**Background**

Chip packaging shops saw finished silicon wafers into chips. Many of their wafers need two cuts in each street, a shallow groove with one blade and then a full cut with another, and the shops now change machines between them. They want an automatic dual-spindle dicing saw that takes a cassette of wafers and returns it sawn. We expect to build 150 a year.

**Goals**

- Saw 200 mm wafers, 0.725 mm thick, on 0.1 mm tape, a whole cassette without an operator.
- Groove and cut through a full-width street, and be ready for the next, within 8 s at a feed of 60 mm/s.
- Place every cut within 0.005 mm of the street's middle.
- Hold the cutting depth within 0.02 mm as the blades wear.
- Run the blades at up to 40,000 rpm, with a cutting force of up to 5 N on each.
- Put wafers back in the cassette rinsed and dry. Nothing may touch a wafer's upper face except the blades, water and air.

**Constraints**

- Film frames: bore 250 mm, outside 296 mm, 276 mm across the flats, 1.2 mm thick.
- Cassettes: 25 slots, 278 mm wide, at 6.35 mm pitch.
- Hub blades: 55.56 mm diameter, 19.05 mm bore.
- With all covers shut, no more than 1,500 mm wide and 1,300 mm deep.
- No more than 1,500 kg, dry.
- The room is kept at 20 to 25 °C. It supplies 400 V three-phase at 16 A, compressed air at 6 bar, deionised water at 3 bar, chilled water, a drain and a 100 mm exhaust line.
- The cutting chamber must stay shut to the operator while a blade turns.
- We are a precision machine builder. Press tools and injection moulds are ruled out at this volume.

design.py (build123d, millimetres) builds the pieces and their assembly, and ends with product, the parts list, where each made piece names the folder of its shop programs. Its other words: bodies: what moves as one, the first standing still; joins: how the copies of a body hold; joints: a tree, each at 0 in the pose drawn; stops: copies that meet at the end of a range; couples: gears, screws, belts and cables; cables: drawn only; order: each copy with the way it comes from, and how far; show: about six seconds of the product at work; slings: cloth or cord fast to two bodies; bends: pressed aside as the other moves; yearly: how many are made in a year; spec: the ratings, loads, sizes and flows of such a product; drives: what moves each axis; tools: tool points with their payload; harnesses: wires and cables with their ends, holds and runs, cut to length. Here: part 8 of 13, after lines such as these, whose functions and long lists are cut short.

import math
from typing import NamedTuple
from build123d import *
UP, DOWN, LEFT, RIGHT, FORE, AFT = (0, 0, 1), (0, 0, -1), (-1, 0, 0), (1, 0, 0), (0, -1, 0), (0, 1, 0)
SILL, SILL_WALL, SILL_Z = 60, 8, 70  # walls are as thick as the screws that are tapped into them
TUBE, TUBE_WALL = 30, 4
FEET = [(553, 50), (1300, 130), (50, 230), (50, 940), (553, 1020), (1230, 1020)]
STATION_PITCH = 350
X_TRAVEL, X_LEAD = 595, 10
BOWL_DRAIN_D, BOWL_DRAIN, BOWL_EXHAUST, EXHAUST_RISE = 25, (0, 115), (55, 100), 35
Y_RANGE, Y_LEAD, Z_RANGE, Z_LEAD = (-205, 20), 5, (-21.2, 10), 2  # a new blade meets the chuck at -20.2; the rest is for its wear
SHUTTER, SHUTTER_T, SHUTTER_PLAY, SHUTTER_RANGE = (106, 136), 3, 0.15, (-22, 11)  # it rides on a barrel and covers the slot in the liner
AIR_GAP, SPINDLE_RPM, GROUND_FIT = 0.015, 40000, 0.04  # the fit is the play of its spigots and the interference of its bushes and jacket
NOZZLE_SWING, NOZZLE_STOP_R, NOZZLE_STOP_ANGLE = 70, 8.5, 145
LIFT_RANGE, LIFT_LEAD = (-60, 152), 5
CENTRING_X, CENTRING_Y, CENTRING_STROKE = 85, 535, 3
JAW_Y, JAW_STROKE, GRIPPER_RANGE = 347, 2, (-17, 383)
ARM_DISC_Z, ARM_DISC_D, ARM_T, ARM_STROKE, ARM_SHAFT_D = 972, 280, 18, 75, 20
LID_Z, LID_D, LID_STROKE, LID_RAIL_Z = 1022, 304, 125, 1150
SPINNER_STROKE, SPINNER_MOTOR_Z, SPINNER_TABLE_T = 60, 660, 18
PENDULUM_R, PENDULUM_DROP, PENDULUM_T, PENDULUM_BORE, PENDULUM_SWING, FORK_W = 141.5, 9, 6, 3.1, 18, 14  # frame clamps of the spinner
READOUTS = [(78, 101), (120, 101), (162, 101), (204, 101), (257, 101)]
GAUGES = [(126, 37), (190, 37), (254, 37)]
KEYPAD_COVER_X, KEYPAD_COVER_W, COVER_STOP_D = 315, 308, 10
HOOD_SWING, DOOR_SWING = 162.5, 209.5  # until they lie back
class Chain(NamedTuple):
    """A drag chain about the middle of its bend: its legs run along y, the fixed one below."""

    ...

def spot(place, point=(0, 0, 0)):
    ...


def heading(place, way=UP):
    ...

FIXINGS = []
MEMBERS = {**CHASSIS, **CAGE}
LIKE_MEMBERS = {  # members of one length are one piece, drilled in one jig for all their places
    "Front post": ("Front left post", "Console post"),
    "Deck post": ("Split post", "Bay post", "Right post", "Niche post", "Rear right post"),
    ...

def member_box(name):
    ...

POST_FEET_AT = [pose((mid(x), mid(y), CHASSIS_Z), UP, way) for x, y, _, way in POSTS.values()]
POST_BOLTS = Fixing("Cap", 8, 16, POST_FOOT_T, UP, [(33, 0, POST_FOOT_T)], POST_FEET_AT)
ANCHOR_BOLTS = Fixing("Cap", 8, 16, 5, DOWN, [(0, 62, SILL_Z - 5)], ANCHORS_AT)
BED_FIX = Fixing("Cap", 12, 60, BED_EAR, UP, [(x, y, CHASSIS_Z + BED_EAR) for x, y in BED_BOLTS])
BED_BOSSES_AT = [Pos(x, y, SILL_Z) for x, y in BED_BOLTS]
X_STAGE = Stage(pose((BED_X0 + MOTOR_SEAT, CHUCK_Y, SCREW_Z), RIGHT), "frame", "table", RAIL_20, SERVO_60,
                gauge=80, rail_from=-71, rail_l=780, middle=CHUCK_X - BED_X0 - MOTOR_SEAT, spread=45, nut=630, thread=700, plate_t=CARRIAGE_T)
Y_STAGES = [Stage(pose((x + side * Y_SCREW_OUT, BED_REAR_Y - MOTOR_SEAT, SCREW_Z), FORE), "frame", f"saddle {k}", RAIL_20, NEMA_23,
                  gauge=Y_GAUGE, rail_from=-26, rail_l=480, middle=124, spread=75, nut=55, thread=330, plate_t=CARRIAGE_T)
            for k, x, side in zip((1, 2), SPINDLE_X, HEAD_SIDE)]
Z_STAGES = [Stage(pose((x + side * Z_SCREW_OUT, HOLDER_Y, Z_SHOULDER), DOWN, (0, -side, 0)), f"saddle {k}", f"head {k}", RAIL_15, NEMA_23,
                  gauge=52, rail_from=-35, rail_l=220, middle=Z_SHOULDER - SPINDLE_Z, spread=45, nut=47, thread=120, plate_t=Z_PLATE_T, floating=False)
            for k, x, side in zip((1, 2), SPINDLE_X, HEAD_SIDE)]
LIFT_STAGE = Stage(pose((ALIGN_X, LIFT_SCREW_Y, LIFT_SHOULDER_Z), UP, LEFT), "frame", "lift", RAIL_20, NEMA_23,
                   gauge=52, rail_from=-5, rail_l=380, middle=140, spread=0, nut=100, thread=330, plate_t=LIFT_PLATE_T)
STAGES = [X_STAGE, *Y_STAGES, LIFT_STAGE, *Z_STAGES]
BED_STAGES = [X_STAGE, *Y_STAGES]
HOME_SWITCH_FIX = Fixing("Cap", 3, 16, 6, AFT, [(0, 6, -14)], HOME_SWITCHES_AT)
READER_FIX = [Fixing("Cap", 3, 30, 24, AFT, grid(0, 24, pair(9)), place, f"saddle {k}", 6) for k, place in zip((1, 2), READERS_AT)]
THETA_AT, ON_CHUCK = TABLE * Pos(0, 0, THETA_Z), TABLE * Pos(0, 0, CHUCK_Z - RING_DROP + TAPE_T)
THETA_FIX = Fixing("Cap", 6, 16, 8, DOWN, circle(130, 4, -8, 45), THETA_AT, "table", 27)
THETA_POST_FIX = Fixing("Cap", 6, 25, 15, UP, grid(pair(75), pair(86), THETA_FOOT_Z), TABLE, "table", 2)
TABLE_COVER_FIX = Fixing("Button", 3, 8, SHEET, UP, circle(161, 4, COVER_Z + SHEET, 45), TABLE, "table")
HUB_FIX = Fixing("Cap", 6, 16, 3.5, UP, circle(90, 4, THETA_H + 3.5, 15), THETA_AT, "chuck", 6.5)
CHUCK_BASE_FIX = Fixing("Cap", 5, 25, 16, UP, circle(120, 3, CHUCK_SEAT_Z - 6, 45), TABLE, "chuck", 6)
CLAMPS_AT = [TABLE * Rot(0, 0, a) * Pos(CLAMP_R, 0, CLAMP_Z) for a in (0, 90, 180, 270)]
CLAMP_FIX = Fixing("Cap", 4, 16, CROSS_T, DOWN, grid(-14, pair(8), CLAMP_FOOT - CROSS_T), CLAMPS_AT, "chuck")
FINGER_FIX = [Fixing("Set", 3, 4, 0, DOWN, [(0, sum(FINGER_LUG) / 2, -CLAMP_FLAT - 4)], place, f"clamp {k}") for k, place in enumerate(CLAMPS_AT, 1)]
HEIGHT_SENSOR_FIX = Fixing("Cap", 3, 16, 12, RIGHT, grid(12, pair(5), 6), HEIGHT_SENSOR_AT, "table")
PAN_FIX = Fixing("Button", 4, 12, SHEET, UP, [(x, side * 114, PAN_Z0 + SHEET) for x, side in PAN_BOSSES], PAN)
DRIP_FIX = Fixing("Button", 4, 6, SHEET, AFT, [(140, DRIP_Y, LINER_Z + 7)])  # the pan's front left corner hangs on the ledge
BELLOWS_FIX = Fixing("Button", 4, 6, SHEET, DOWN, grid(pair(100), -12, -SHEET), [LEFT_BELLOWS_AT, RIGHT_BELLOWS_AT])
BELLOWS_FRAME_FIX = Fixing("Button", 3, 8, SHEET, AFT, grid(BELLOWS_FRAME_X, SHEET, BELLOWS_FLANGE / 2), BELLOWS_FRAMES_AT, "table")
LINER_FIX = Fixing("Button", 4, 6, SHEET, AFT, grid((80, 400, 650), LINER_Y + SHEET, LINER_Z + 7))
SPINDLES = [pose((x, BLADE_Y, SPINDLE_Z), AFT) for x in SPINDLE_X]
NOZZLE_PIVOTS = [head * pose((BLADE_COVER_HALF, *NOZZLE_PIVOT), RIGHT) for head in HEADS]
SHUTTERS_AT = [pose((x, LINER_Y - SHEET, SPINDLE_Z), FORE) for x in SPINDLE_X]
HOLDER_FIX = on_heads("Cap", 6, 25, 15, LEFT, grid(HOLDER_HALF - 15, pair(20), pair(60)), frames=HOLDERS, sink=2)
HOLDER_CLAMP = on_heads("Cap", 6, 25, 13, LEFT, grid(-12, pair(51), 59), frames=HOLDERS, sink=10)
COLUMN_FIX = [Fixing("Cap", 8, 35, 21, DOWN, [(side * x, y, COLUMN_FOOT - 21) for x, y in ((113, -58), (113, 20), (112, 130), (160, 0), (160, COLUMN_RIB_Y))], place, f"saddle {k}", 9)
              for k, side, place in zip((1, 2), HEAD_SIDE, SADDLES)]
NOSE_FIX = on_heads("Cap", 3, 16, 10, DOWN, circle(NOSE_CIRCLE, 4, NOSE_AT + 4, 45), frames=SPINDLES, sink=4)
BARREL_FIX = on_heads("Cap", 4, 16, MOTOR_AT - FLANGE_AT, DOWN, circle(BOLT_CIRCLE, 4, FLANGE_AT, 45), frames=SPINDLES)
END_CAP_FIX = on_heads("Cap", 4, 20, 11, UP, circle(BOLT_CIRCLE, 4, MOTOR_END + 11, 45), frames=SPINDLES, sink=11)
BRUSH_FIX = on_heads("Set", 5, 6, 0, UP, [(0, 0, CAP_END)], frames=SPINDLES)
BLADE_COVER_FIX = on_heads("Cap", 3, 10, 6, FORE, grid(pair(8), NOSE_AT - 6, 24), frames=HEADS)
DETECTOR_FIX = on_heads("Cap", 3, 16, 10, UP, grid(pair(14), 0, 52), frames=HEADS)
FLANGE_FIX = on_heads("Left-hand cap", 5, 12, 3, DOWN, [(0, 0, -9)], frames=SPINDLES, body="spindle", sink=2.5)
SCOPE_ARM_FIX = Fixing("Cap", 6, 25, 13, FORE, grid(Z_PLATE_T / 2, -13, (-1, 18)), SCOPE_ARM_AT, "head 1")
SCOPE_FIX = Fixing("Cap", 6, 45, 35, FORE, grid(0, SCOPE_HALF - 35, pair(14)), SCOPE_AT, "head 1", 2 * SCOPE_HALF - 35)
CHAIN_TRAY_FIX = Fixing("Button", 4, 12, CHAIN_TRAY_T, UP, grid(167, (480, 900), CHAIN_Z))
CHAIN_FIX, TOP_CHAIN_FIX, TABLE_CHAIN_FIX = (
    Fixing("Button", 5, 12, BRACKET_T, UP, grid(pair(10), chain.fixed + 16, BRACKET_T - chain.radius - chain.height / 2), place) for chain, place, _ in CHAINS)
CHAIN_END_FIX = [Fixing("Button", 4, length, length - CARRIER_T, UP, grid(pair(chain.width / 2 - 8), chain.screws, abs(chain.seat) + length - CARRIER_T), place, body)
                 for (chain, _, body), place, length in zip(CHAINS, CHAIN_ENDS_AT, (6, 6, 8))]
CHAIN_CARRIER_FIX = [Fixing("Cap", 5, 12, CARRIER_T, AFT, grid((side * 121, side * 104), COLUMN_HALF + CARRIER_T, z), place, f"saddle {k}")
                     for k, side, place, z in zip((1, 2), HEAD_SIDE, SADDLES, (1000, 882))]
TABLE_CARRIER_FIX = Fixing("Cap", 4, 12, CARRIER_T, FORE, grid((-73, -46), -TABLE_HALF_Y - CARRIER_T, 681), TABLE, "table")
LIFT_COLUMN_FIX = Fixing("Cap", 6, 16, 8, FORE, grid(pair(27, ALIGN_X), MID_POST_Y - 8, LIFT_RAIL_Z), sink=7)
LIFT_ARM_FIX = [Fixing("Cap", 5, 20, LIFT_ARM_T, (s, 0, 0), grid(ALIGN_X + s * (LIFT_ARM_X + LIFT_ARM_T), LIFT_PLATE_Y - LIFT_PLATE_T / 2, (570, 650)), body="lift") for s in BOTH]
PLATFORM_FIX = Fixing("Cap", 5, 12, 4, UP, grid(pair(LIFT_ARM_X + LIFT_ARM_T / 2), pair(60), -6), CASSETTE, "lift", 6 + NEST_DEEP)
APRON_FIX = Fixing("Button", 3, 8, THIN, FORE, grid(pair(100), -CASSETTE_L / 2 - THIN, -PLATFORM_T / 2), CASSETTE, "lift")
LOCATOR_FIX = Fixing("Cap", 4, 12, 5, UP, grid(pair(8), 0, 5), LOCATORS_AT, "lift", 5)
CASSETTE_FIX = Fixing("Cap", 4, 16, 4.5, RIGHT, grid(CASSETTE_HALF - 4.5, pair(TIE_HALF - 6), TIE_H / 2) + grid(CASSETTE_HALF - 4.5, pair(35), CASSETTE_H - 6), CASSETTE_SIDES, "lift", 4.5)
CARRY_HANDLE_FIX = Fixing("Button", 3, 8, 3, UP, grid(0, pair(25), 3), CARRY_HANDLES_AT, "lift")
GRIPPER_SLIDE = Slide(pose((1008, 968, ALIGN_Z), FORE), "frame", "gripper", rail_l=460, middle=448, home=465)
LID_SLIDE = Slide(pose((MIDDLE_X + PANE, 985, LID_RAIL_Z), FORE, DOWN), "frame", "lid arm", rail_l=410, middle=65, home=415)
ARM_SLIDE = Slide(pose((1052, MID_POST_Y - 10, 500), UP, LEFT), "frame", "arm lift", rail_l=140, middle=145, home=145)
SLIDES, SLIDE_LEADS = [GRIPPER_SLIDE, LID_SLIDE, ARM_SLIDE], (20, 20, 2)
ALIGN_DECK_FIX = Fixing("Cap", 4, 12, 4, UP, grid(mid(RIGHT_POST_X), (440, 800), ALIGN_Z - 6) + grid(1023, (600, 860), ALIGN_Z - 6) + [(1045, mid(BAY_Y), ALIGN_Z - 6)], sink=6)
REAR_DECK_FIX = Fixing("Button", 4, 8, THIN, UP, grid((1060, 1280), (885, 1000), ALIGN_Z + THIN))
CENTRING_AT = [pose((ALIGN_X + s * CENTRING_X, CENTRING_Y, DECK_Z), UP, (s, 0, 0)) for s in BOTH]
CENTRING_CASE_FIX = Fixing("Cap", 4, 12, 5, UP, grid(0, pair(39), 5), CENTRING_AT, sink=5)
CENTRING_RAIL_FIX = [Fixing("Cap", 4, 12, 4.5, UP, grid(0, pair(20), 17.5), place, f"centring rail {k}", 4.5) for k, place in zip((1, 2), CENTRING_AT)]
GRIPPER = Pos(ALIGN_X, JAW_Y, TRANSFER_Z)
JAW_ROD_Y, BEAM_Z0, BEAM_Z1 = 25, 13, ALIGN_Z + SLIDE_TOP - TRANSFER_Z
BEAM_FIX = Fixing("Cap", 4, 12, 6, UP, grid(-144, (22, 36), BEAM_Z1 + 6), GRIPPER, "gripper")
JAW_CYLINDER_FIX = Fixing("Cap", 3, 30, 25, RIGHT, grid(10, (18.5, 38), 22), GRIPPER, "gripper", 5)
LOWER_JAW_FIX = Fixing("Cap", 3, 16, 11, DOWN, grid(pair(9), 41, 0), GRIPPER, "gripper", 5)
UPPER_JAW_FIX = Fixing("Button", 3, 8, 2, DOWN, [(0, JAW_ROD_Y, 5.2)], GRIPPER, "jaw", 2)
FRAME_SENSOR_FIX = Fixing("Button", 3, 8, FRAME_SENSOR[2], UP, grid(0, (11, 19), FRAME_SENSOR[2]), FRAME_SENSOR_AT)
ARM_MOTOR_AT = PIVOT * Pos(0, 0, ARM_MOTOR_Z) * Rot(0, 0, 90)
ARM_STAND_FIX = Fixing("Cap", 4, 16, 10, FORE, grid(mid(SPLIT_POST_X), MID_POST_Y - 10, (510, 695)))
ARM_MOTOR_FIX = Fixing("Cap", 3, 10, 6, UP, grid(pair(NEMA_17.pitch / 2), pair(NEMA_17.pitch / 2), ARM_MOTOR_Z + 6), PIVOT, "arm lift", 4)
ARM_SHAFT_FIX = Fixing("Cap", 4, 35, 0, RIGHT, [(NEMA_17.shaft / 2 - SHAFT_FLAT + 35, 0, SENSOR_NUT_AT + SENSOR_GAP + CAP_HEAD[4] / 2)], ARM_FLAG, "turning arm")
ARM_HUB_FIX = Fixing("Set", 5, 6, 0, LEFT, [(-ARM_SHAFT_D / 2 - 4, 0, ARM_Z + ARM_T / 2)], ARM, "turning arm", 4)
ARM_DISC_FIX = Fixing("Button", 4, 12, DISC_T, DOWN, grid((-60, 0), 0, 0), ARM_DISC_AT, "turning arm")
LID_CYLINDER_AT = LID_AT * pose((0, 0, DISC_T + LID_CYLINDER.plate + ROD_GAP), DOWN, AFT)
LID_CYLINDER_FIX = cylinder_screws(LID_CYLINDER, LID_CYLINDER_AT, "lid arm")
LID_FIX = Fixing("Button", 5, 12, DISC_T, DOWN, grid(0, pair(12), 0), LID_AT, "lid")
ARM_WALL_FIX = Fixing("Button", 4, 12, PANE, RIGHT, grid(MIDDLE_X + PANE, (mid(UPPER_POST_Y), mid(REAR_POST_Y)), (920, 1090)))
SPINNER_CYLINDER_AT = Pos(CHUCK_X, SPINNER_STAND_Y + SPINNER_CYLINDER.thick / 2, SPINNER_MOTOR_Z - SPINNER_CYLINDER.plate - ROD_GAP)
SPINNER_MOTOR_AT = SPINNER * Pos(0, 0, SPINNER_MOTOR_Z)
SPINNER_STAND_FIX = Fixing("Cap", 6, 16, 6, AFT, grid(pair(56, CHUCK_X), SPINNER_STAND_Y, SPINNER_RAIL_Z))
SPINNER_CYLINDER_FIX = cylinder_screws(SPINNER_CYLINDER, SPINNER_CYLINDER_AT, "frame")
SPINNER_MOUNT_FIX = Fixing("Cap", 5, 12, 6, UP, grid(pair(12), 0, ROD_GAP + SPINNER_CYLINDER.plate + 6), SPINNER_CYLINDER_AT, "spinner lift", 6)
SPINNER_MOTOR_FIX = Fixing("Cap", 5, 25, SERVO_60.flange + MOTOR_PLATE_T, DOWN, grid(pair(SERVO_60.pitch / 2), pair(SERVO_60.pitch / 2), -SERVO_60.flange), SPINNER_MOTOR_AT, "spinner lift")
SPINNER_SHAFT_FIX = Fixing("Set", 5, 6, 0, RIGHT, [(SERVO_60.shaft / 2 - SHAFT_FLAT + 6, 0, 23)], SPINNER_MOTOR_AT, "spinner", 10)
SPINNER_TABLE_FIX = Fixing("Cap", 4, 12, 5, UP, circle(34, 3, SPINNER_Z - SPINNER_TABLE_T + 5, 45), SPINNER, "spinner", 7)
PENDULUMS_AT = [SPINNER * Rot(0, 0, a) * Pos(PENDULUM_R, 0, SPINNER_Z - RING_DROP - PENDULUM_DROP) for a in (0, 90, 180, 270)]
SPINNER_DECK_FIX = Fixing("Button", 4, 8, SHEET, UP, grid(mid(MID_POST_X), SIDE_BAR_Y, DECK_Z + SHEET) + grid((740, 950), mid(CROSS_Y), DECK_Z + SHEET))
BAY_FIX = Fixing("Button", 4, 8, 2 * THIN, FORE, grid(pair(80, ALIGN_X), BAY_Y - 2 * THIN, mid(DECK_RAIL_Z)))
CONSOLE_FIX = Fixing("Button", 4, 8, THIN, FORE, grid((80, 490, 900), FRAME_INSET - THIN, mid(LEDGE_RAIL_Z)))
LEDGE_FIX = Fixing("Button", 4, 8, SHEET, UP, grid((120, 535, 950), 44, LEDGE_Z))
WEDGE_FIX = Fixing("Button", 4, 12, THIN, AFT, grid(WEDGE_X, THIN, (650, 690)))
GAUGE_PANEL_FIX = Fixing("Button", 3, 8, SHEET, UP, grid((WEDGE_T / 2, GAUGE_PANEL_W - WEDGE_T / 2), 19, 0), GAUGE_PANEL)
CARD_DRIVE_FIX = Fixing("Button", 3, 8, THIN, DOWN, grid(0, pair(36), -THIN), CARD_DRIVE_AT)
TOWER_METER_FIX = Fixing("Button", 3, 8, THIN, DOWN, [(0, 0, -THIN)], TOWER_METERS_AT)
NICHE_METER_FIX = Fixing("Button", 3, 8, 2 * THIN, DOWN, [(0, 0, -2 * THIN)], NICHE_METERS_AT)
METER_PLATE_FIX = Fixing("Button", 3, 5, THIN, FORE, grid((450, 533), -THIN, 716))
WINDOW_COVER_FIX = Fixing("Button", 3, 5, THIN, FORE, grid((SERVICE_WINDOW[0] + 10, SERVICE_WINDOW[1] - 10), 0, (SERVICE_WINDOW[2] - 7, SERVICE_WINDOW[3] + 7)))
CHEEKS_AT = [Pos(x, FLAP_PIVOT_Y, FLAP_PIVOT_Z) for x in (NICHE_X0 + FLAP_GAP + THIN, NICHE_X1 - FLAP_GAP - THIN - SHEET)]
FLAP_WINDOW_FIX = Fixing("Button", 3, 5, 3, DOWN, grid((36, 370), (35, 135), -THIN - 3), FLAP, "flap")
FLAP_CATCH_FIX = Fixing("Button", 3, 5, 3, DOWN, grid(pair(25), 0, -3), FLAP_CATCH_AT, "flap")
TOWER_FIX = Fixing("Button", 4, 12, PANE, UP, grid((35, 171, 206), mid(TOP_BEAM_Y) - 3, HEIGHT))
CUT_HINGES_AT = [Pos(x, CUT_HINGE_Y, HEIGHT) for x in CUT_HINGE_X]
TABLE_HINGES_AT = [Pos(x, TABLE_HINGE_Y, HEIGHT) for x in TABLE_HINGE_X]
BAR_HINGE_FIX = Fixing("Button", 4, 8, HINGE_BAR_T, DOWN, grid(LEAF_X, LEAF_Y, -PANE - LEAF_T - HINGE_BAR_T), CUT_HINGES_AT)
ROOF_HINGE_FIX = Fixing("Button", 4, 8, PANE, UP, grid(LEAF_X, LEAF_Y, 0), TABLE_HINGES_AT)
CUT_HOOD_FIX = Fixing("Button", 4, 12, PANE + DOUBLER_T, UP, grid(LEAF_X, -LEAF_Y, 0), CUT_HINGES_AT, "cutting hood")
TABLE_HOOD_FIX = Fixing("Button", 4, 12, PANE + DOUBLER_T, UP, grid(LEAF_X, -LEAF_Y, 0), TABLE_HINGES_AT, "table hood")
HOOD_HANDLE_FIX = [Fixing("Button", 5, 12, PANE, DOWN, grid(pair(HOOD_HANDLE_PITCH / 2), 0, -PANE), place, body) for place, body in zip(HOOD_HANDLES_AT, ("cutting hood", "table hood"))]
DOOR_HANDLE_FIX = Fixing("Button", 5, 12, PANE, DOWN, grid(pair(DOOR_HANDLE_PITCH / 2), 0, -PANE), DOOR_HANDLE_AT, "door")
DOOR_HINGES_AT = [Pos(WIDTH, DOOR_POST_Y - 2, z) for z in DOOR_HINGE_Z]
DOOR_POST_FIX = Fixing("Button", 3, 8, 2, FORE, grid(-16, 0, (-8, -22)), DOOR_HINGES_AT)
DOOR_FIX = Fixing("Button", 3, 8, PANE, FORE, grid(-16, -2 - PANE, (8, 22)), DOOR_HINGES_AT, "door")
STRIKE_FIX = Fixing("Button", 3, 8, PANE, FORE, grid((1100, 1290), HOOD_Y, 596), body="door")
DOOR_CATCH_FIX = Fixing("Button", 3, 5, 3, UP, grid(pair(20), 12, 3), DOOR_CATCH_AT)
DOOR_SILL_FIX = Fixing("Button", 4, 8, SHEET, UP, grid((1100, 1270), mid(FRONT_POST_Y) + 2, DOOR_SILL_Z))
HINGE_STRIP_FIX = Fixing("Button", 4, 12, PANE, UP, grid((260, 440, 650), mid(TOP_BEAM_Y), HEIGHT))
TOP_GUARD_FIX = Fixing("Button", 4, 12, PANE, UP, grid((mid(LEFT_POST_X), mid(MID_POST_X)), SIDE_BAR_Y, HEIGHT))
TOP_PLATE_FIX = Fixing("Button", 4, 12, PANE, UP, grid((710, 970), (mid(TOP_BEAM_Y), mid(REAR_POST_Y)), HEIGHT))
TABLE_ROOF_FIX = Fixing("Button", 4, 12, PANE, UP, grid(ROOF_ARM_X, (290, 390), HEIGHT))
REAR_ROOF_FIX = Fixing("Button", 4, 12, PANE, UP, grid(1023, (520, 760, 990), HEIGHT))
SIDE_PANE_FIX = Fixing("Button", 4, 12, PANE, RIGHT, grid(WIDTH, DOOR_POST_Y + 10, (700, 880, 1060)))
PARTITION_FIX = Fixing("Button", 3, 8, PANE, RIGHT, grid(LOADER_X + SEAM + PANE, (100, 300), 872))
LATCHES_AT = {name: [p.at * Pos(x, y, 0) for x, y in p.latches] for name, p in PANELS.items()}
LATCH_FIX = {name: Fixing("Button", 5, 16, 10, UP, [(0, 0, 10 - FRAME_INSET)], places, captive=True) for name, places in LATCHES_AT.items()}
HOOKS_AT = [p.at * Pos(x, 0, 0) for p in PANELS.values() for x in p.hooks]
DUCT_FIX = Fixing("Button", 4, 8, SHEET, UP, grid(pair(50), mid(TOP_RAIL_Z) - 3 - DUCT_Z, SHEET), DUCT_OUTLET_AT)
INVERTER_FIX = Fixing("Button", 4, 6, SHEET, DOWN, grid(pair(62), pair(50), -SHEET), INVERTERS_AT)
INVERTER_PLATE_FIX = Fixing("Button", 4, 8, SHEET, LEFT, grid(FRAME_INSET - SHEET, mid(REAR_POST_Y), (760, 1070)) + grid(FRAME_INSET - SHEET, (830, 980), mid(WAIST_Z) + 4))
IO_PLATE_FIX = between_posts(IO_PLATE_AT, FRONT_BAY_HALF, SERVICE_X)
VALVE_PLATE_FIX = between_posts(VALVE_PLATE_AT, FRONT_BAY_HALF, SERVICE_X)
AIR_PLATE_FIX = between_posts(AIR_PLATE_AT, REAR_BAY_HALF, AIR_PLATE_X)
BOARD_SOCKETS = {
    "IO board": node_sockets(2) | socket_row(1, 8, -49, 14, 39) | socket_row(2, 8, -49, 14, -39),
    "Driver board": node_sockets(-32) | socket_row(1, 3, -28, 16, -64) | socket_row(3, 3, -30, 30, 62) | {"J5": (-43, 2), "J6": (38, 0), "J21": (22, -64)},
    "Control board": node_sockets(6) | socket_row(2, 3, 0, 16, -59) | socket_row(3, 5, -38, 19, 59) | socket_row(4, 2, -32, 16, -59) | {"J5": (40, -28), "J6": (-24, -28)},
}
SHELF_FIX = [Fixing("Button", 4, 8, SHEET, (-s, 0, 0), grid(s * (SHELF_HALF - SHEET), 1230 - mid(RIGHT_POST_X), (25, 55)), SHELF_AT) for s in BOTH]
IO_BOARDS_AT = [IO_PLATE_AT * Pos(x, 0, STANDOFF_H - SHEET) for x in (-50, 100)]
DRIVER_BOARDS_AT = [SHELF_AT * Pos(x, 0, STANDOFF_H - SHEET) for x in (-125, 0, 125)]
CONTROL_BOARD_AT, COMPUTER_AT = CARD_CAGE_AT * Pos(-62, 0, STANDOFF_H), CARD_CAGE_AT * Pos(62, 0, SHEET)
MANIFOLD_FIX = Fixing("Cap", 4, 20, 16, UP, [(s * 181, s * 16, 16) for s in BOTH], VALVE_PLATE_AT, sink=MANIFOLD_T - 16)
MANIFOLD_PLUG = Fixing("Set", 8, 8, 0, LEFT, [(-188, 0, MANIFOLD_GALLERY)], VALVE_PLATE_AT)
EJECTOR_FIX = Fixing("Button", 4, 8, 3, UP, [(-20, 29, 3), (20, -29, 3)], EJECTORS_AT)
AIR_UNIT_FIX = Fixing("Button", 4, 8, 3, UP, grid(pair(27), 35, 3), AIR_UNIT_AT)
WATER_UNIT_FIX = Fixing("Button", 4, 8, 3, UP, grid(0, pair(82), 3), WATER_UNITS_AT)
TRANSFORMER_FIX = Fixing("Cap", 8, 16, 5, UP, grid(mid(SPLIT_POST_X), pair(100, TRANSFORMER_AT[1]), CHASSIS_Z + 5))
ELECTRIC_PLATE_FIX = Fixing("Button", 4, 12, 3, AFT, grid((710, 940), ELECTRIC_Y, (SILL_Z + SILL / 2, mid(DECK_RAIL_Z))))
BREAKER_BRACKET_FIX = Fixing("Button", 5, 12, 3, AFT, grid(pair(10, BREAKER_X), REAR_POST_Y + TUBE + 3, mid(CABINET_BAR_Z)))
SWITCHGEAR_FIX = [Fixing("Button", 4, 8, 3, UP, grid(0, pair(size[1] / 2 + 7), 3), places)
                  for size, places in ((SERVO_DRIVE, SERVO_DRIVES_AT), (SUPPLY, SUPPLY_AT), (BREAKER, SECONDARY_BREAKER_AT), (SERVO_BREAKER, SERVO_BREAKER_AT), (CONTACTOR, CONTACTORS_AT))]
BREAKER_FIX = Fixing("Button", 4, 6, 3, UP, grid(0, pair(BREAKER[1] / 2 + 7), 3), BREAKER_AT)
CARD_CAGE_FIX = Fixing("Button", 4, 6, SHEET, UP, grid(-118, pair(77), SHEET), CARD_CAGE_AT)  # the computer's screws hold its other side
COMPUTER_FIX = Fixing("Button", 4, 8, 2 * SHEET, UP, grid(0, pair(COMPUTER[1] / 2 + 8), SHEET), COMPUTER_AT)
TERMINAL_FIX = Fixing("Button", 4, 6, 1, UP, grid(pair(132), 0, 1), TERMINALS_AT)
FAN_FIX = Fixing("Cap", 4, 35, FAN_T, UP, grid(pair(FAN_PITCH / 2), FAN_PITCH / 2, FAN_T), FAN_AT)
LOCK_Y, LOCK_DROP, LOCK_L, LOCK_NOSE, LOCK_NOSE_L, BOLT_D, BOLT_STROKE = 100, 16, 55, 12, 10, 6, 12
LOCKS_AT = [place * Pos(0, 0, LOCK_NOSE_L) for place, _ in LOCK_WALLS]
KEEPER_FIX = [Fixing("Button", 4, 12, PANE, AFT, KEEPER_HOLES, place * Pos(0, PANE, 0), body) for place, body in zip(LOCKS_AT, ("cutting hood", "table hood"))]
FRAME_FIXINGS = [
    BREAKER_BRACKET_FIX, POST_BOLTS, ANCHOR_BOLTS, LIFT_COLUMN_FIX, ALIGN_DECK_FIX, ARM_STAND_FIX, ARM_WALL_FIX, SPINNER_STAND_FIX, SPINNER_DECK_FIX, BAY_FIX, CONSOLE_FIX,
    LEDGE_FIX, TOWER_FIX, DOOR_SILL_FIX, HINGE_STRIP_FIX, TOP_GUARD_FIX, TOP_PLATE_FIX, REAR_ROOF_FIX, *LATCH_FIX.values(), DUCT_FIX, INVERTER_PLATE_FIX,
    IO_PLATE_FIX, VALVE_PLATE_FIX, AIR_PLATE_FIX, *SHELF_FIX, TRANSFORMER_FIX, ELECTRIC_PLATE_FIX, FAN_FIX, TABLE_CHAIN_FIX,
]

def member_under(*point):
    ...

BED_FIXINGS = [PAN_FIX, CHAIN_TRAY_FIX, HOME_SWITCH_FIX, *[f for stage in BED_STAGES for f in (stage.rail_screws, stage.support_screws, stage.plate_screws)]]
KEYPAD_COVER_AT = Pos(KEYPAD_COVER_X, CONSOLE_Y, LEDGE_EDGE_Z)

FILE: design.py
# ---------------------------------------------------------------- bodies, joins and motion


def ones(*pieces):
    return nth(1, *pieces)


def nth(number, *pieces):
    return [f"{piece}-{number}" for piece in pieces]


def run(piece, count, start=1):
    return [f"{piece}-{start + k}" for k in range(count)]


def share(number, piece, count):
    """The copies that fall to one of several like units."""
    return run(piece, count, (number - 1) * count + 1)


class Feed(NamedTuple):
    """A ball screw axis: its travel, its ratings in N and mm/s, and its copies."""

    name: str
    way: tuple
    range: tuple
    lead: float
    rated: float
    peak: float
    speed: float
    rails: list
    blocks: list
    screw: str
    nut: str
    coupling: str
    plate: str
    motor: str
    shaft: str


FEEDS = [  # in the order of STAGES
    Feed("X", RIGHT, (-X_TRAVEL, 0), X_LEAD, 720, 2100, 500, run("X rail", 2), run("Rail block", 4),
         *ones("X ball screw", "X ball nut", "Servo coupling", "Servo plate", "Servo motor", "Servo shaft")),
    *[Feed(f"Y{k}", AFT, Y_RANGE, Y_LEAD, 700, 1400, 100, run("Y rail", 2, 2 * k - 1), run("Rail block", 4, 4 * k + 1),
           *nth(k, "Ball screw", "Ball nut", "Stepper coupling", "Stepper plate", "Y motor", "Y motor shaft")) for k in (1, 2)],
    Feed("cassette lift", UP, LIFT_RANGE, LIFT_LEAD, 450, 900, 50, run("Lift rail", 2), run("Rail block", 2, 13),
         *nth(3, "Ball screw", "Ball nut", "Stepper coupling", "Stepper plate"), *ones("Brake motor", "Brake motor shaft")),
    *[Feed(f"Z{k}", UP, Z_RANGE, Z_LEAD, 1100, 2200, 30, run("Z rail", 2, 2 * k - 1), run("Z rail block", 4, 4 * k - 3), *nth(k, "Z ball screw", "Z ball nut"),
           *nth(k + 3, "Stepper coupling", "Stepper plate"), *nth(k + 1, "Brake motor", "Brake motor shaft")) for k in (1, 2)],
]
NUMBERED_FEEDS = list(zip(range(1, 7), FEEDS, STAGES))
BUMPERS = [run("Screw bumper", len(stage.bumpers), 1 + sum(len(before.bumpers) for before in STAGES[:n])) for n, stage in enumerate(STAGES)]
SLIDE_NAMES = ("Gripper", "Lid arm", "Arm lift")
SLIDE_MOTORS, SLIDE_NUTS = (run(f"Slide {part}", 2) + ones(f"Arm lift {part}") for part in ("motor", "nut"))
CHUCK_PIN, *PENDULUM_PINS = run("Dowel pin", 5, 3)  # the first two stop the nozzle arms
SLIDE_MOVES = ((AFT, GRIPPER_RANGE, 40, 200), (FORE, (0, STATION_PITCH), 40, 200), (DOWN, (0, ARM_STROKE), 200, 40))  # way, range, N, mm/s

BODIES = {
    "frame": ["Bed-1"],
    "table": ones("X table", "Theta post", "Theta motor", "Table cover", "Sensor bracket", "Height sensor", "Rotary stem", "Table carrier", "Table chain bracket", "Cover upstand")
    + run("Stem seal", 2) + run("Bellows frame", 2),
    "chuck": ones("Theta rotor", "Theta hub", "Clamp cross", "Chuck base", "Chuck body", "Porous plate", "Stretched tape", "Film frame", "Wafer") + run("Clamp actuator", 4)
    + ones("Vacuum seal", "Chuck seal") + [CHUCK_PIN],
    **{f"clamp {k}": nth(k, "Clamp shaft", "Clamp finger") for k in (1, 2, 3, 4)},
    "saddle 1": ones("Right column", "Right saddle", "Top carrier", "Z stop pin", "Scale reader") + nth(2, "Home sensor", "Chain bracket"),
    "saddle 2": ones("Left column", "Left saddle", "Chain carrier", "Chain bracket") + nth(2, "Z stop pin", "Scale reader") + ["Home sensor-3"],
    **{f"head {k}": own + nth(k, "Spindle holder", "Spindle barrel", "Front air bush", "Thrust cap", "Spindle stator", "Stator winding", "Motor housing",
                              "Spindle end cap", "Blade cover", "Rear nozzle", "Nozzle pivot screw", "Dowel pin", "Wave washer", "Breakage detector",
                              "Cooling jacket", "Nose seal", "Spindle gland", "Earthing brush", "Brush spring", "Hose post")
       + share(k, "Rear air bush", 2) + share(k, "Jacket seal", 4) + share(k, "Gallery seal", 3) + share(k, "Spindle fitting", 3) + share(k, "Tube elbow", 3)[:2]
       for k, own in ((1, ones("Right Z plate", "Microscope arm", "Microscope")), (2, ones("Left Z plate")))},
    **{f"spindle {k}": nth(k, "Spindle shaft", "Spindle rotor", "Rotor sleeve", "Blade flange", "Blade nut", "Blade") for k in (1, 2)},
    **{f"nozzle arm {k}": nth(k, "Nozzle arm", "Front nozzle", "Nozzle handle") + share(k, "Tube elbow", 3)[2:] for k in (1, 2)},
    **{f"shutter {k}": nth(k, "Shutter", "Barrel wiper") for k in (1, 2)},
    "lift": ones("Lift plate", "Platform", "Apron", "Cassette bridge", "Cassette tie")
    + [copy for piece in ("Lift arm", "Locator", "Cassette side", "Frame stop", "Carry handle") for copy in run(piece, 2)],
    **{f"centring rail {k}": nth(k, "Centring table", "Centring rail") for k in (1, 2)},
    "gripper": ones("Gripper link", "Gripper beam", "Jaw cylinder", "Lower jaw"),
    "jaw": ones("Jaw rod", "Upper jaw"),
    "arm lift": ones("Arm motor bracket", "Arm motor") + ["Home sensor-7"],
    "turning arm": ones("Arm motor shaft", "Arm shaft", "Turning arm", "Arm disc") + run("Suction cup", 4) + run("Tube elbow", 2, 7),
    "lid arm": ones("Lid arm", "Lid cylinder"),
    "lid": ones("Lid cylinder rod", "Spinner lid", "Lid gasket") + run("Suction cup", 4, 5),
    "spinner lift": ones("Spinner cylinder rod", "Spinner mount", "Spin motor", "Spinner quill", "Spinner bearing"),
    "spinner": ones("Spinner shaft", "Spinner table", "Spin motor shaft", "Spinner bearing ring") + nth(2, "Vacuum seal", "Porous plate") + PENDULUM_PINS,
    **{f"pendulum {k}": nth(k, "Pendulum") for k in (1, 2, 3, 4)},
    "cutting hood": ones("Cutting hood", "Hood rib", "Hood tab", "Hood doubler", "Hood handle", "Lock keeper") + run("Hood hinge leaf", 3),
    "table hood": ["Table hood-1", *nth(2, "Hood doubler", "Hood handle", "Lock keeper"), *run("Hood hinge leaf", 3, 4)],
    **{f"lock {k}": nth(k, "Lock bolt") for k in (1, 2)},
    "door": ones("Door", "Door handle", "Door strike") + run("Door hinge flag", 2),
    "flap": ones("Flap", "Flap window", "Flap mat", "Flap catch") + run("Flap cheek", 2),
    "keypad cover": ones("Keypad cover", "Cover runner"),
}
JOINS, JOINTS, COUPLES, DRIVES = [], [], [], []


def join(how, host, *copies):
    JOINS.extend([copy, host, how] for copy in copies)


def joint(name, kind, on, moves, at, axis, span=None, **more):
    JOINTS.append({"name": name, "type": kind, "on": on, "moves": moves, "at": spot(at), "axis": list(axis), **({"range": list(span)} if span else {}), **more})

def drive(name, by, rated, peak, speed, brake=False):
    DRIVES.append({"joint": name, "by": list(by), "rated": rated, "peak": peak, "speed": speed, "brake": brake})


def geared_screw(name, on, frame, way, lead, screw, nut):
    joint(f"{name} screw", "hinge", on, f"{name} screw", frame, heading(frame))
    COUPLES.append({"follows": f"{name} screw", "drive": name, "ratio": -360 / lead * Vector(way).dot(Vector(heading(frame))), "between": [screw, nut], "unit": True})


for n, feed, stage in NUMBERED_FEEDS:
    bearings = nth(n, "Fixed support ring", *["Floating bearing"] * (stage not in Z_STAGES))
    BODIES[stage.on] += [*feed.rails, f"Fixed support-{n}", feed.plate, feed.motor]
    BODIES[stage.moves] += [*feed.blocks, feed.nut, f"Nut block-{n}"]
    BODIES[f"{feed.name} screw"] = [feed.screw, feed.coupling, feed.shaft, *bearings, *BUMPERS[n - 1]]
    join("press", feed.screw, *bearings, *BUMPERS[n - 1])  # the fixed bearing is drawn to the shoulder by its lock nut
    join("clamp", feed.screw, feed.coupling)
    join("clamp", feed.shaft, feed.coupling)
    joint(feed.name, "slide", stage.on, stage.moves, stage.carriage, feed.way, feed.range)
    geared_screw(feed.name, stage.on, stage.frame, feed.way, feed.lead, feed.screw, feed.nut)
    drive(feed.name, (feed.motor, feed.shaft), feed.rated, feed.peak, feed.speed, brake=feed.way == UP)
for n, name, slide, lead, (way, span, force, speed) in zip((1, 2, 3), SLIDE_NAMES, SLIDES, SLIDE_LEADS, SLIDE_MOVES):
    motor, screw, nut = SLIDE_MOTORS[n - 1], f"{name} lead screw-1", SLIDE_NUTS[n - 1]
    BODIES[slide.moves] += [nut, *nth(n, "Slide block", "Slide carriage")]
    BODIES[f"{slide.moves} screw"] = [screw]
    join("press", *nth(n, "Slide end bracket", "Slide bush"))
    joint(slide.moves, "slide", slide.on, slide.moves, slide.block, way, span, **({"after": {"arm turn": 180}} if slide is ARM_SLIDE else {}))
    geared_screw(slide.moves, slide.on, slide.motor, way, lead, screw, nut)
    drive(slide.moves, (motor, screw), force, 1.5 * force, speed)
joint("theta", "hinge", "table", "chuck", THETA_AT, UP, (-190, 190))
drive("theta", ones("Theta motor", "Theta rotor"), 10, 30, 180)
for k, place in enumerate(CLAMPS_AT, 1):
    joint(f"clamp {k}", "hinge", "chuck", f"clamp {k}", place, heading(place, AFT), (0, 90))
    drive(f"clamp {k}", nth(k, "Clamp actuator", "Clamp shaft"), 0.12, 0.15, 300)
for k in (1, 2):
    join("press", *nth(k, "Spindle barrel", "Front air bush"), *share(k, "Rear air bush", 2))  # pressing closes the bores by 0.03, so they are honed in line once more
    join("press", *nth(k, "Motor housing", "Cooling jacket"))
    join("glue", *nth(k, "Cooling jacket", "Spindle stator"))
    join("glue", BODIES[f"saddle {k}"][0], f"Z stop pin-{k}")  # with retaining compound
    join("glue", *nth(k, "Spindle stator", "Stator winding"))  # by its impregnating resin
    join("press", *nth(k, "Blade cover", "Dowel pin", "Hose post"))
    join("glue", *nth(k, "Spindle rotor", "Spindle shaft"))
    join("press", *nth(k, "Rotor sleeve", "Spindle rotor"))  # the sleeve is shrunk round the magnet at 280 C
    join("solder", *nth(k, "Blade cover", "Rear nozzle"))
    join("solder", *nth(k, "Nozzle arm", "Front nozzle", "Nozzle handle"))
    join("clamp", *nth(k, "Motor housing", "Spindle holder"))
    joint(f"spindle {k}", "hinge", f"head {k}", f"spindle {k}", SPINDLES[k - 1], AFT)
    drive(f"spindle {k}", nth(k, "Spindle stator", "Spindle rotor"), 0.36, 0.5, 6 * SPINDLE_RPM)
    joint(f"nozzle arm {k}", "hinge", f"head {k}", f"nozzle arm {k}", NOZZLE_PIVOTS[k - 1], LEFT, (0, NOZZLE_SWING), holds_by=nth(k, "Wave washer", "Nozzle arm"))
    join("glue", *nth(k, "Shutter", "Barrel wiper"))
    joint(f"shutter {k}", "slide", "frame", f"shutter {k}", SHUTTERS_AT[k - 1], UP, SHUTTER_RANGE)
    COUPLES.append({"follows": f"shutter {k}", "drive": f"Z{k}", "ratio": 1, "between": nth(k, "Shutter", "Spindle barrel")})  # the barrel in its hole takes it along
    joint(f"centring rail {k}", "slide", "frame", f"centring rail {k}", CENTRING_AT[k - 1], heading(CENTRING_AT[k - 1], LEFT), (0, CENTRING_STROKE))
    drive(f"centring rail {k}", nth(k, "Centring slide", "Centring table"), 50, 60, 50)
joint("jaw", "slide", "gripper", "jaw", GRIPPER * Pos(0, JAW_ROD_Y, 20), DOWN, (0, JAW_STROKE))
drive("jaw", ones("Jaw cylinder", "Jaw rod"), 90, 110, 50)
joint("arm turn", "hinge", "arm lift", "turning arm", ARM_MOTOR_AT, UP, (0, 180))
drive("arm turn", ones("Arm motor", "Arm motor shaft"), 3, 4, 120)
joint("lid", "slide", "lid arm", "lid", LID_CYLINDER_AT, DOWN, (0, LID_STROKE))
drive("lid", ones("Lid cylinder", "Lid cylinder rod"), 75, 83, 200)  # upward; it is pushed down by 28 N and its weight
joint("spinner lift", "slide", "frame", "spinner lift", SPINNER_CYLINDER_AT, UP, (0, SPINNER_STROKE))
drive("spinner lift", ones("Spinner cylinder", "Spinner cylinder rod"), 240, 270, 100)  # upward; 185 N downward
joint("spinner", "hinge", "spinner lift", "spinner", SPINNER_MOTOR_AT, UP)
drive("spinner", ones("Spin motor", "Spin motor shaft"), 1.27, 3.8, 18000)
for k, place in enumerate(PENDULUMS_AT, 1):
    join("press", "Spinner table-1", PENDULUM_PINS[k - 1])
    joint(f"pendulum {k}", "hinge", "spinner", f"pendulum {k}", place, heading(place, FORE), (0, PENDULUM_SWING), holds_by="load")
for k, place in enumerate(LOCKS_AT, 1):
    joint(f"lock {k}", "slide", "frame", f"lock {k}", place, heading(place, DOWN), (0, BOLT_STROKE))
    drive(f"lock {k}", nth(k, "Hood lock", "Lock bolt"), 5, 8, 200)
# The hinges are set to 3.5 N m on the cutting hood and 1 N m on the table hood, together one and a half times a hood's moment; right open it lies back on the roof.
joint("cutting hood", "hinge", "frame", "cutting hood", CUT_HINGES_AT[1], LEFT, (0, HOOD_SWING), holds_by=nth(2, "Hood hinge", "Hood hinge leaf"), after={"lock 1": BOLT_STROKE})
joint("table hood", "hinge", "frame", "table hood", TABLE_HINGES_AT[1], LEFT, (0, HOOD_SWING), holds_by=nth(5, "Hood hinge", "Hood hinge leaf"), after={"lock 2": BOLT_STROKE})
joint("door", "hinge", "frame", "door", DOOR_HINGES_AT[0], UP, (0, DOOR_SWING), holds_by="hand", lifts_off=True)  # its magnetic catch holds it shut
joint("flap", "hinge", "frame", "flap", CHEEKS_AT[0], LEFT, (0, 90), holds_by="hand")  # open it lies on its pins, shut its latch holds it
joint("keypad cover", "slide", "frame", "keypad cover", KEYPAD_COVER_AT, RIGHT, (0, KEYPAD_COVER_W))
STOPS = [
    {"joint": "flap", "at": 0, "between": ["Flap cheek-1", "Flap pin-3"]},
    {"joint": "flap", "at": 90, "between": ones("Flap catch", "Niche roof")},
    *[{"joint": "keypad cover", "at": at, "between": ["Keypad cover-1", f"Cover stop-{k}"]} for k, at in ((1, 0), (2, KEYPAD_COVER_W))],
    {"joint": "cutting hood", "at": 0, "between": ones("Cutting hood", "Ledge")},
    {"joint": "table hood", "at": 0, "between": ones("Table hood", "Ledge")},
    {"joint": "door", "at": DOOR_SWING, "between": ones("Door", "Side pane")},
    *[{"joint": f"nozzle arm {k}", "at": NOZZLE_SWING, "between": nth(k, "Nozzle arm", "Dowel pin")} for k in (1, 2)],
    {"joint": "door", "at": 0, "between": ones("Door strike", "Door catch")},
    *[{"joint": f"nozzle arm {k}", "at": 0, "between": nth(k, "Nozzle arm", "Blade cover")} for k in (1, 2)],
]
for fixing in FIXINGS:
    if fixing.body != "frame":
        BODIES[fixing.body] += fixing.names


def member_copy(name):
    return next((f"{piece}-{names.index(name) + 1}" for piece, names in LIKE_MEMBERS.items() if name in names), f"{name}-1")


def butting(a, b):
    shared = sorted(min(p[1], q[1]) - max(p[0], q[0]) for p, q in zip(member_box(a), member_box(b)))
    return shared[0] == 0 and shared[1] >= TUBE / 2


JOINS += [[member_copy(a), member_copy(b), "weld"] for a in MEMBERS for b in MEMBERS if a < b and butting(a, b)]
for piece, points in (("Foot boss", [(x, y, SILL_Z) for x, y in FEET]), ("Bed boss", [spot(p) for p in BED_BOSSES_AT]),
                      ("Post foot", [spot(p, (0, 0, TUBE)) for p in POST_FEET_AT]), ("Panel hook", [spot(p, (0, 20, -40)) for p in HOOKS_AT])):
    JOINS += [[f"{piece}-{k}", member_copy(member_under(*point)), "weld"] for k, point in enumerate(points, 1)]
join("weld", "Top beam-1", "Tower pad-1", *run("Roof arm", 2), "Hinge bar-1")
join("weld", *ones("Door bar", "Door post"))
join("weld", "Loader side-1", *map(member_copy, ("Right deck bar", "Bay post", "Right post", "Niche post", "Rear right post")))
join("weld", *ones("Water pan", "Left pan wall", "Right pan wall", "Pan end", "Drain pipe"), *run("Coaming", 2))  # TIG, all round, and leak tested
join("weld", "Right pan wall-1", *run("Coaming", 2))
join("weld", *ones("Chamber liner", "Duct spigot"))
join("weld", "Duct plate-1", "Duct spigot-2")
join("weld", *ones("Bowl wall", "Spinner deck", "Bowl floor"))
join("weld", *ones("Bowl floor", "Standpipe", "Drain spigot", "Exhaust spigot"))
join("weld", "Bowl wall-1", *run("Spinner nozzle", 2))
join("weld", *ones("Spinner deck", "Bowl collar", "Deck weir"))
join("weld", "Chain bridge-1", *run("Rafter", 2))
join("weld", *ones("Inlet plate", "Rear left post"), member_copy("Rear cable bar"))
join("snap", "Tower cheek-1", *run("Grommet", 2))
join("snap", *ones("Chamber liner", "Liner grommet"))
join("weld", *ones("Console back", "Console shell", "Niche floor", "Niche roof", "Drive cover"), *run("Jamb", 2))
join("weld", "Console shell-1", *run("Jamb", 2))
join("weld", "Ledge-1", *run("Ledge cap", 2))
join("weld", "Flap-1", *run("Flap cheek", 2))
join("weld", *ones("Tower", "Tower side", "Tower cheek", "Meter recess"))
join("weld", *ones("Door sill", "Sill cap"))
join("weld", *ones("Table cover", "Sensor bracket", "Cover upstand"))
JOINS += [[stud, host, "weld"] for stud, host in zip(run("Earth stud", 3), ones("Electric plate", "Rear sill", "Rear panel"))]
join("glue", *ones("Chuck body", "Porous plate"))
join("glue", *ones("Theta post", "Rotary stem"))  # it sets with the hub on, whose bore centres the stem
join("glue", "Bed-1", *run("Scale tape", 2))
join("glue", "Spinner table-1", "Porous plate-2")
join("glue", *ones("Spinner lid", "Lid gasket"))
join("glue", *ones("Ledge", "Keypad"), *run("Cover stop", 2))
join("glue", *ones("Keypad cover", "Cover runner"))
join("glue", *ones("Flap", "Flap mat"))
join("glue", *ones("Tower", "Card pocket", "Card window"))
join("glue", *ones("Cutting hood", "Hood rib", "Hood tab", "Hood doubler"))
join("glue", "Table hood-1", "Hood doubler-2")
JOINS += [[fabric, flange, "glue"] for fabric, flange in zip(ones("Left bellows", "Right bellows"), run("Bellows frame", 2))]
join("glue", *ones("Rear roof", "Rear side pane", "Rear pane"))
join("glue", *ones("Loader roof", "Side pane", "Partition"))
join("glue", *ones("Stretched tape", "Film frame", "Wafer"))
for k in (1, 2):
    join("glue", *nth(k, "Cassette side", "Frame stop"))
JOINS += [["Duct hose-1", spigot, "press"] for spigot in run("Duct spigot", 2)]  # the soft cuffs are pushed on, and the clips hold them
join("clamp", "Duct hose-1", *run("Hose clip", 2))
join("press", *ones("Centring deck", "Arm bush"))
join("press", "Chuck base-1", CHUCK_PIN)
join("press", *ones("Spinner shaft", "Spinner bearing ring"))
join("press", *ones("Spinner quill", "Spinner bearing"))
for k, board_copy in enumerate(run("IO board", 2) + run("Driver board", 3) + ["Control board-1"]):
    for support in run("Board support", 4, 4 * k + 1):
        join("snap", "IO plate-1" if k < 2 else "Driver shelf-1" if k < 5 else "Card cage-1", support)
        join("snap", support, board_copy)
join("snap", *ones("Gauge panel", "Coolant meter"), *run("Readout", len(READOUTS)))
for k in range(1, len(GAUGES) + 1):
    join("press", *nth(k, "Gauge dial", "Gauge pointer"))
    join("glue", *nth(k, "Gauge", "Gauge dial"))
LATCH_PANELS = [name for name, places in LATCHES_AT.items() for _ in places]
JOINS += [[f"Panel latch-{k}", f"{name}-1", "snap"] for k, name in enumerate(LATCH_PANELS, 1)]
join("rests", "Platform-1", *run("Cassette side", 2))
join("rests", *ones("Chuck base", "Chuck body"))  # vacuum draws it down at work
join("rests", *ones("Niche floor", "Air gun"))


# ---------------------------------------------------------------- harnesses


class Kind(NamedTuple):
    """A kind of cable, wire or tube, its diameter, and the colours of its cores."""

    kind: str
    d: float
    colours: str = ""


PHASES, DIN_COLOURS = "brown black grey green-yellow", "white brown green yellow grey pink blue red black violet orange beige"
MAINS_CABLE, SECONDARY_CABLE, FEED_CABLE = Kind("4x2.5 cable", 9.6, PHASES), Kind("4x4 cable", 11, PHASES), Kind("4x1.5 cable", 8, PHASES)
SPINDLE_CABLE, SERVO_CABLE = Kind("4x1 screened cable", 7.5, PHASES), Kind("4x0.75 screened cable", 6.9, PHASES)
STEPPER_CABLE, ENCODER_CABLE = Kind("4x0.5 cable", 5.7, "black green red blue"), Kind("8x0.14 screened twisted pair cable", 5.4, DIN_COLOURS)
SLIDE_CABLE, SENSOR_CABLE, COIL_CABLE = Kind("4x0.34 cable", 5.2, STEPPER_CABLE.colours), Kind("3x0.14 cable", 3.5, "brown black blue"), Kind("2x0.25 cable", 4.2, "brown blue")
SUPPLY_CABLE, CONTACT_CABLE, REED_CABLE = Kind("2x0.75 cable", 5.6, "red blue"), Kind("4x0.25 cable", 4.6, DIN_COLOURS), Kind("2x0.14 cable", 3.2, "brown blue")
BUS_CABLE, KEYPAD_CABLE, USB_CABLE = Kind("4x0.14 screened twisted pair cable", 4.6, DIN_COLOURS), Kind("12x0.14 cable", 5.8, DIN_COLOURS), Kind("USB cable", 4.5)
LOCK_CABLE, VIDEO_CABLE = Kind("6x0.25 cable", 5.2, DIN_COLOURS), Kind("HDMI cable", 4.5)
MAINS_WIRE, BUS_WIRE, FEED_WIRE = Kind("2.5 mm2", 3.7, PHASES), Kind("4 mm2", 4.3, PHASES), Kind("1.5 mm2", 3, PHASES)
DC_WIRE, RETURN_WIRE = (BUS_WIRE._replace(colours=colours) for colours in ("red blue", "blue"))
AIR_4, AIR_6, AIR_8, AIR_10 = (Kind(f"black PU hose {d}x{inside}", d) for d, inside in ((4, 2.5), (6, 4), (8, 5), (10, 6.5)))
WATER_4, WATER_6, WATER_8, WATER_10 = (Kind(tube.kind.replace("black", "blue"), tube.d) for tube in (AIR_4, AIR_6, AIR_8, AIR_10))
COOLANT_6, COOLANT_8 = (Kind(tube.kind.replace("black", "green"), tube.d) for tube in (AIR_6, AIR_8))
DRAIN_HOSE = Kind(f"grey PVC hose {BOWL_DRAIN_D + 6}x{BOWL_DRAIN_D}", BOWL_DRAIN_D + 6)

SOCKETS = {  # half width and height, and how far the plug stands out
    "RJ45": (6, 4.2, 22), "D-sub 9": (9, 5, 34), "USB-A": (6.3, 2.6, 24), "micro USB": (3.6, 1.2, 20), "pluggable 5.08 2": (6, 4.5, 10), "JST XH 4": (6.3, 3, 3), "JST XH 12": (16.3, 3, 3),
    "Mini-Fit 2x2": (4.9, 4.9, 11), "Micro-Fit 2x4": (6.6, 3.6, 8), "M5 3": (2.5, 0, 24), "HDMI": (7, 2.3, 28), "M8 6": (4, 0, 30), "ferrule": (1.9, 0, 5),
}
BUS, ENCODER_NETS = "CANH CANL GND", "+5V GND A_P A_N B_P B_N Z_P Z_N"
PLUG_H, TIE_PITCH = 13, 150
LOOMS = []


class Stop:
    """An end, hold or breakout of a harness. A hold's point lies on the face of what carries it."""

    def __init__(self, name, at, way, face=(0, 0, 0), **words):
        self.name, self.at, self.way, self.face, self.words = name, Vector(at), Vector(way).normalized(), tuple(face), words
        self.lines, self.pins, self.radius = [], set(), 0

    @property
    def middle(self):
        return self.at + Vector(self.face) * self.radius

    def leaves(self, toward):
        """Where the free line starts, and its direction."""
        if {"board", "out"} & set(self.words):
            return self.at + self.way * SOCKETS.get(self.words.get("by"), [0])[-1], self.way
        return self.middle, self.way if self.way.dot(toward - self.middle) > 0 else -self.way

    def row_to(self, other):
        """The holds between two like ones that stand in line."""
        gap = other.at - self.at
        count = math.ceil(gap.length / TIE_PITCH) * (any(self.face) and (self.words, self.face) == (other.words, other.face) and gap.cross(self.way).length < 1)
        return [Stop(None, self.at + gap * (k / count), self.way, self.face, **self.words) for k in range(1, count)]


def tie(copy, at, face, along, name=None):
    return Stop(name, at, along, face, tie=copy)


def pad_on(copy, at, face, along, name=None):
    """A self-adhesive hold, for light lines on faces that a tie can't go round."""
    return Stop(name, at, along, face, by="tape", on=copy)


def strap(bar, face, station, name=None, shift=0, hold=tie):
    """A hold on one face of a frame member."""
    way = MEMBERS[bar][1]
    at = [station if w else high if f > 0 else low if f < 0 else (low + high) / 2 + shift for (low, high), w, f in zip(member_box(bar), way, face)]
    return hold(member_copy(bar), at, face, way, name)


def fork(name, at, along):
    return Stop(name, at, along)


def tee(name, at, along, **more):
    """A push-in branch between tubes."""
    return Stop(name, at, along, by="splice", **more)


def gripped(copy, place, name=None):
    return Stop(name, spot(place), heading(place), by=copy)


def end(name, on, by, place, **more):
    """A lead, port or socket; the line leaves along z of place, and its pins stand along x."""
    return Stop(name, spot(place), heading(place), **{"on": on} if on else {}, by=by, out=heading(place), row=heading(place, RIGHT), **more)


def pigtail(copy, place, name=""):
    return end(f"{copy} {name}".strip(), copy, "lead", place)


def connector(copy, by, place, name="", **more):
    return end(f"{copy} {name}".strip(), copy, by, place, fitted_in_place="USB" not in by and by != "HDMI", keyed="marker sleeve", **more)


def port(copy, place, name=""):
    return end(f"{copy} {name}".strip(), copy, "fitting", place)


def poles(copy, place, name, pitch, **more):
    return end(f"{copy} {name}", copy, "ferrule", place, pitch=pitch, **more)


def plug(board_copy, ref):
    """Its contacts go into the housing once the cable is threaded."""
    piece, k = board_copy.split("-")
    place = {"IO board": IO_BOARDS_AT, "Driver board": DRIVER_BOARDS_AT, "Control board": [CONTROL_BOARD_AT]}[piece][int(k) - 1]
    return Stop(f"{board_copy} {ref}", spot(place, (*BOARD_SOCKETS[piece][ref], PLUG_H)), heading(place), board=board_copy, ref=ref, fitted_in_place=True, keyed="marker sleeve with the socket's number")


class Loom:
    """A harness: a tree of runs, and the lines that find their way through it."""

    def __init__(self, name, after="@loader hood", **wrap):
        self.name, self.after, self.wrap, self.stops, self.runs, self.lines = name, after, wrap, {}, [], []
        LOOMS.append(self)

    def lay(self, *way):
        """Stops, or the names of earlier ones, and the points between them. A number is the length of a run that flexes, a Chain the one it lies in."""
        passed, points, flex = [], [], None
        for item in way:
            if isinstance(item, (Chain, int)):
                flex = item
            elif isinstance(item, (tuple, list)):
                points.append(Vector(item))
            else:
                goal = self.stops[item] if isinstance(item, str) else item
                for stop in [*(passed[-1].row_to(goal) if passed and not (points or flex) else []), goal]:
                    stop.name = stop.name or f"hold {len(self.stops) + 1}"
                    self.stops[stop.name] = stop
                    self.runs += [(last, stop, points, flex, []) for last in passed[-1:]]
                    passed, points, flex = [*passed, stop], [], None
        return passed

    def line(self, kind, first, second, nets="", amps=0):
        """A line between two ends, each given by its name or with its way to the tree."""
        ends = [self.stops[way] if isinstance(way, str) else self.lay(*way)[0] for way in (first, second)]
        for stop in ends:
            stop.lines.append(kind)
            stop.pins |= set(range(len(nets.split())))
        self.lines.append((kind, *ends, nets.split(), amps))

    def between(self, here, goal, came=None):
        if here is goal:
            return []
        for stretch in self.runs:
            if stretch is not came and here in stretch[:2] and (rest := self.between(stretch[stretch[0] is here], goal, stretch)) is not None:
                return [stretch, *rest]

    def harness(self):
        wires, cables = [], []
        for kind, a, b, nets, amps in self.lines:
            way = self.between(a, b)
            if any(flex for *_, flex, _ in way):
                kind = kind._replace(kind=kind.kind.replace("cable", "robot cable"))
            for *_, carried in way:
                carried.append(kind)
            cores = [[net, str(pin), str(pin), "green-yellow" if net == "PE" else colour, amps * (net != "PE")] for pin, (net, colour) in enumerate(zip(nets, kind.colours.split()), 1) if net != "-"]
            if kind.kind.endswith("mm2"):
                wires += [[net, f"{a.name}.{pin}", f"{b.name}.{pin}", f"{kind.kind} {colour}", load] for net, pin, _, colour, load in cores]
            else:
                cables.append({"kind": kind.kind, "d": kind.d, "from": a.name, "to": b.name, **({"cores": cores} if cores else {"amps": amps} if amps else {})})
        for a, b, _, _, carried in self.runs:
            sizes = [kind.d for kind in carried]
            for stop in (a, b):
                stop.radius = max(stop.radius, (sum(sizes) if len(sizes) < 3 else 1.2 * math.hypot(*sizes)) / 2)
        ends, holds = {}, {}
        for name, stop in self.stops.items():
            place = {} if "board" in stop.words else {"at": tenths(stop.middle), **({} if "out" in stop.words else {"along": list(stop.way)})}
            (ends if {"board", "out"} & set(stop.words) or stop.words.get("by") == "splice" else holds)[name] = stop.words | place
        return {"name": self.name, "after": self.after, "ends": ends, "holds": holds, "runs": [laid(*stretch) | self.wrap for stretch in self.runs], "wires": wires, "cables": cables}


def tenths(point):
    return [round(c, 1) for c in point]


def laid(a, b, points, flex, carried):
    """Thin cables at rest are dressed along their points; lines that spring back are cut to the way through them and the bends at its ends."""
    cover = {"cover": "ties"} if len(carried) > 2 else {}
    if not flex and all(kind.d <= 6 and not {"hose", "robot"} & set(kind.kind.split()) for kind in carried):
        return {"via": [a.name, *map(tenths, points), b.name], "dressed": True, **cover}
    (start, out), (finish, back) = a.leaves([*points, b.at][0]), b.leaves([a.at, *points][-1])
    if isinstance(flex, Chain):  # its one point is the middle of the bend
        legs = out.dot(points[0] - start) + out.dot(points[0] - finish)
        return {"via": [a.name, round(legs + math.pi * abs(finish.Z - start.Z) / 2), tenths(points[0] + out * flex.radius), b.name], "chain": True}
    legs = [q - p for p, q in zip([start, *points], [*points, finish])]
    turns = [math.radians(way.get_angle(leg)) for way, leg in ((out, legs[0]), (back, -legs[-1]))]
    length = sum(leg.length for leg in legs) + 7 * max(kind.d for kind in carried) * sum(turn - math.sin(turn) for turn in turns)
    return {"via": [a.name, flex or round(length + 1), *map(tenths, points), b.name], **cover}


def link(name, kind, way, nets="", amps=0, **more):
    """One line that is a harness of its own."""
    loom = Loom(name, **more)
    stops = loom.lay(*way)
    loom.line(kind, stops[0].name, stops[-1].name, nets, amps)
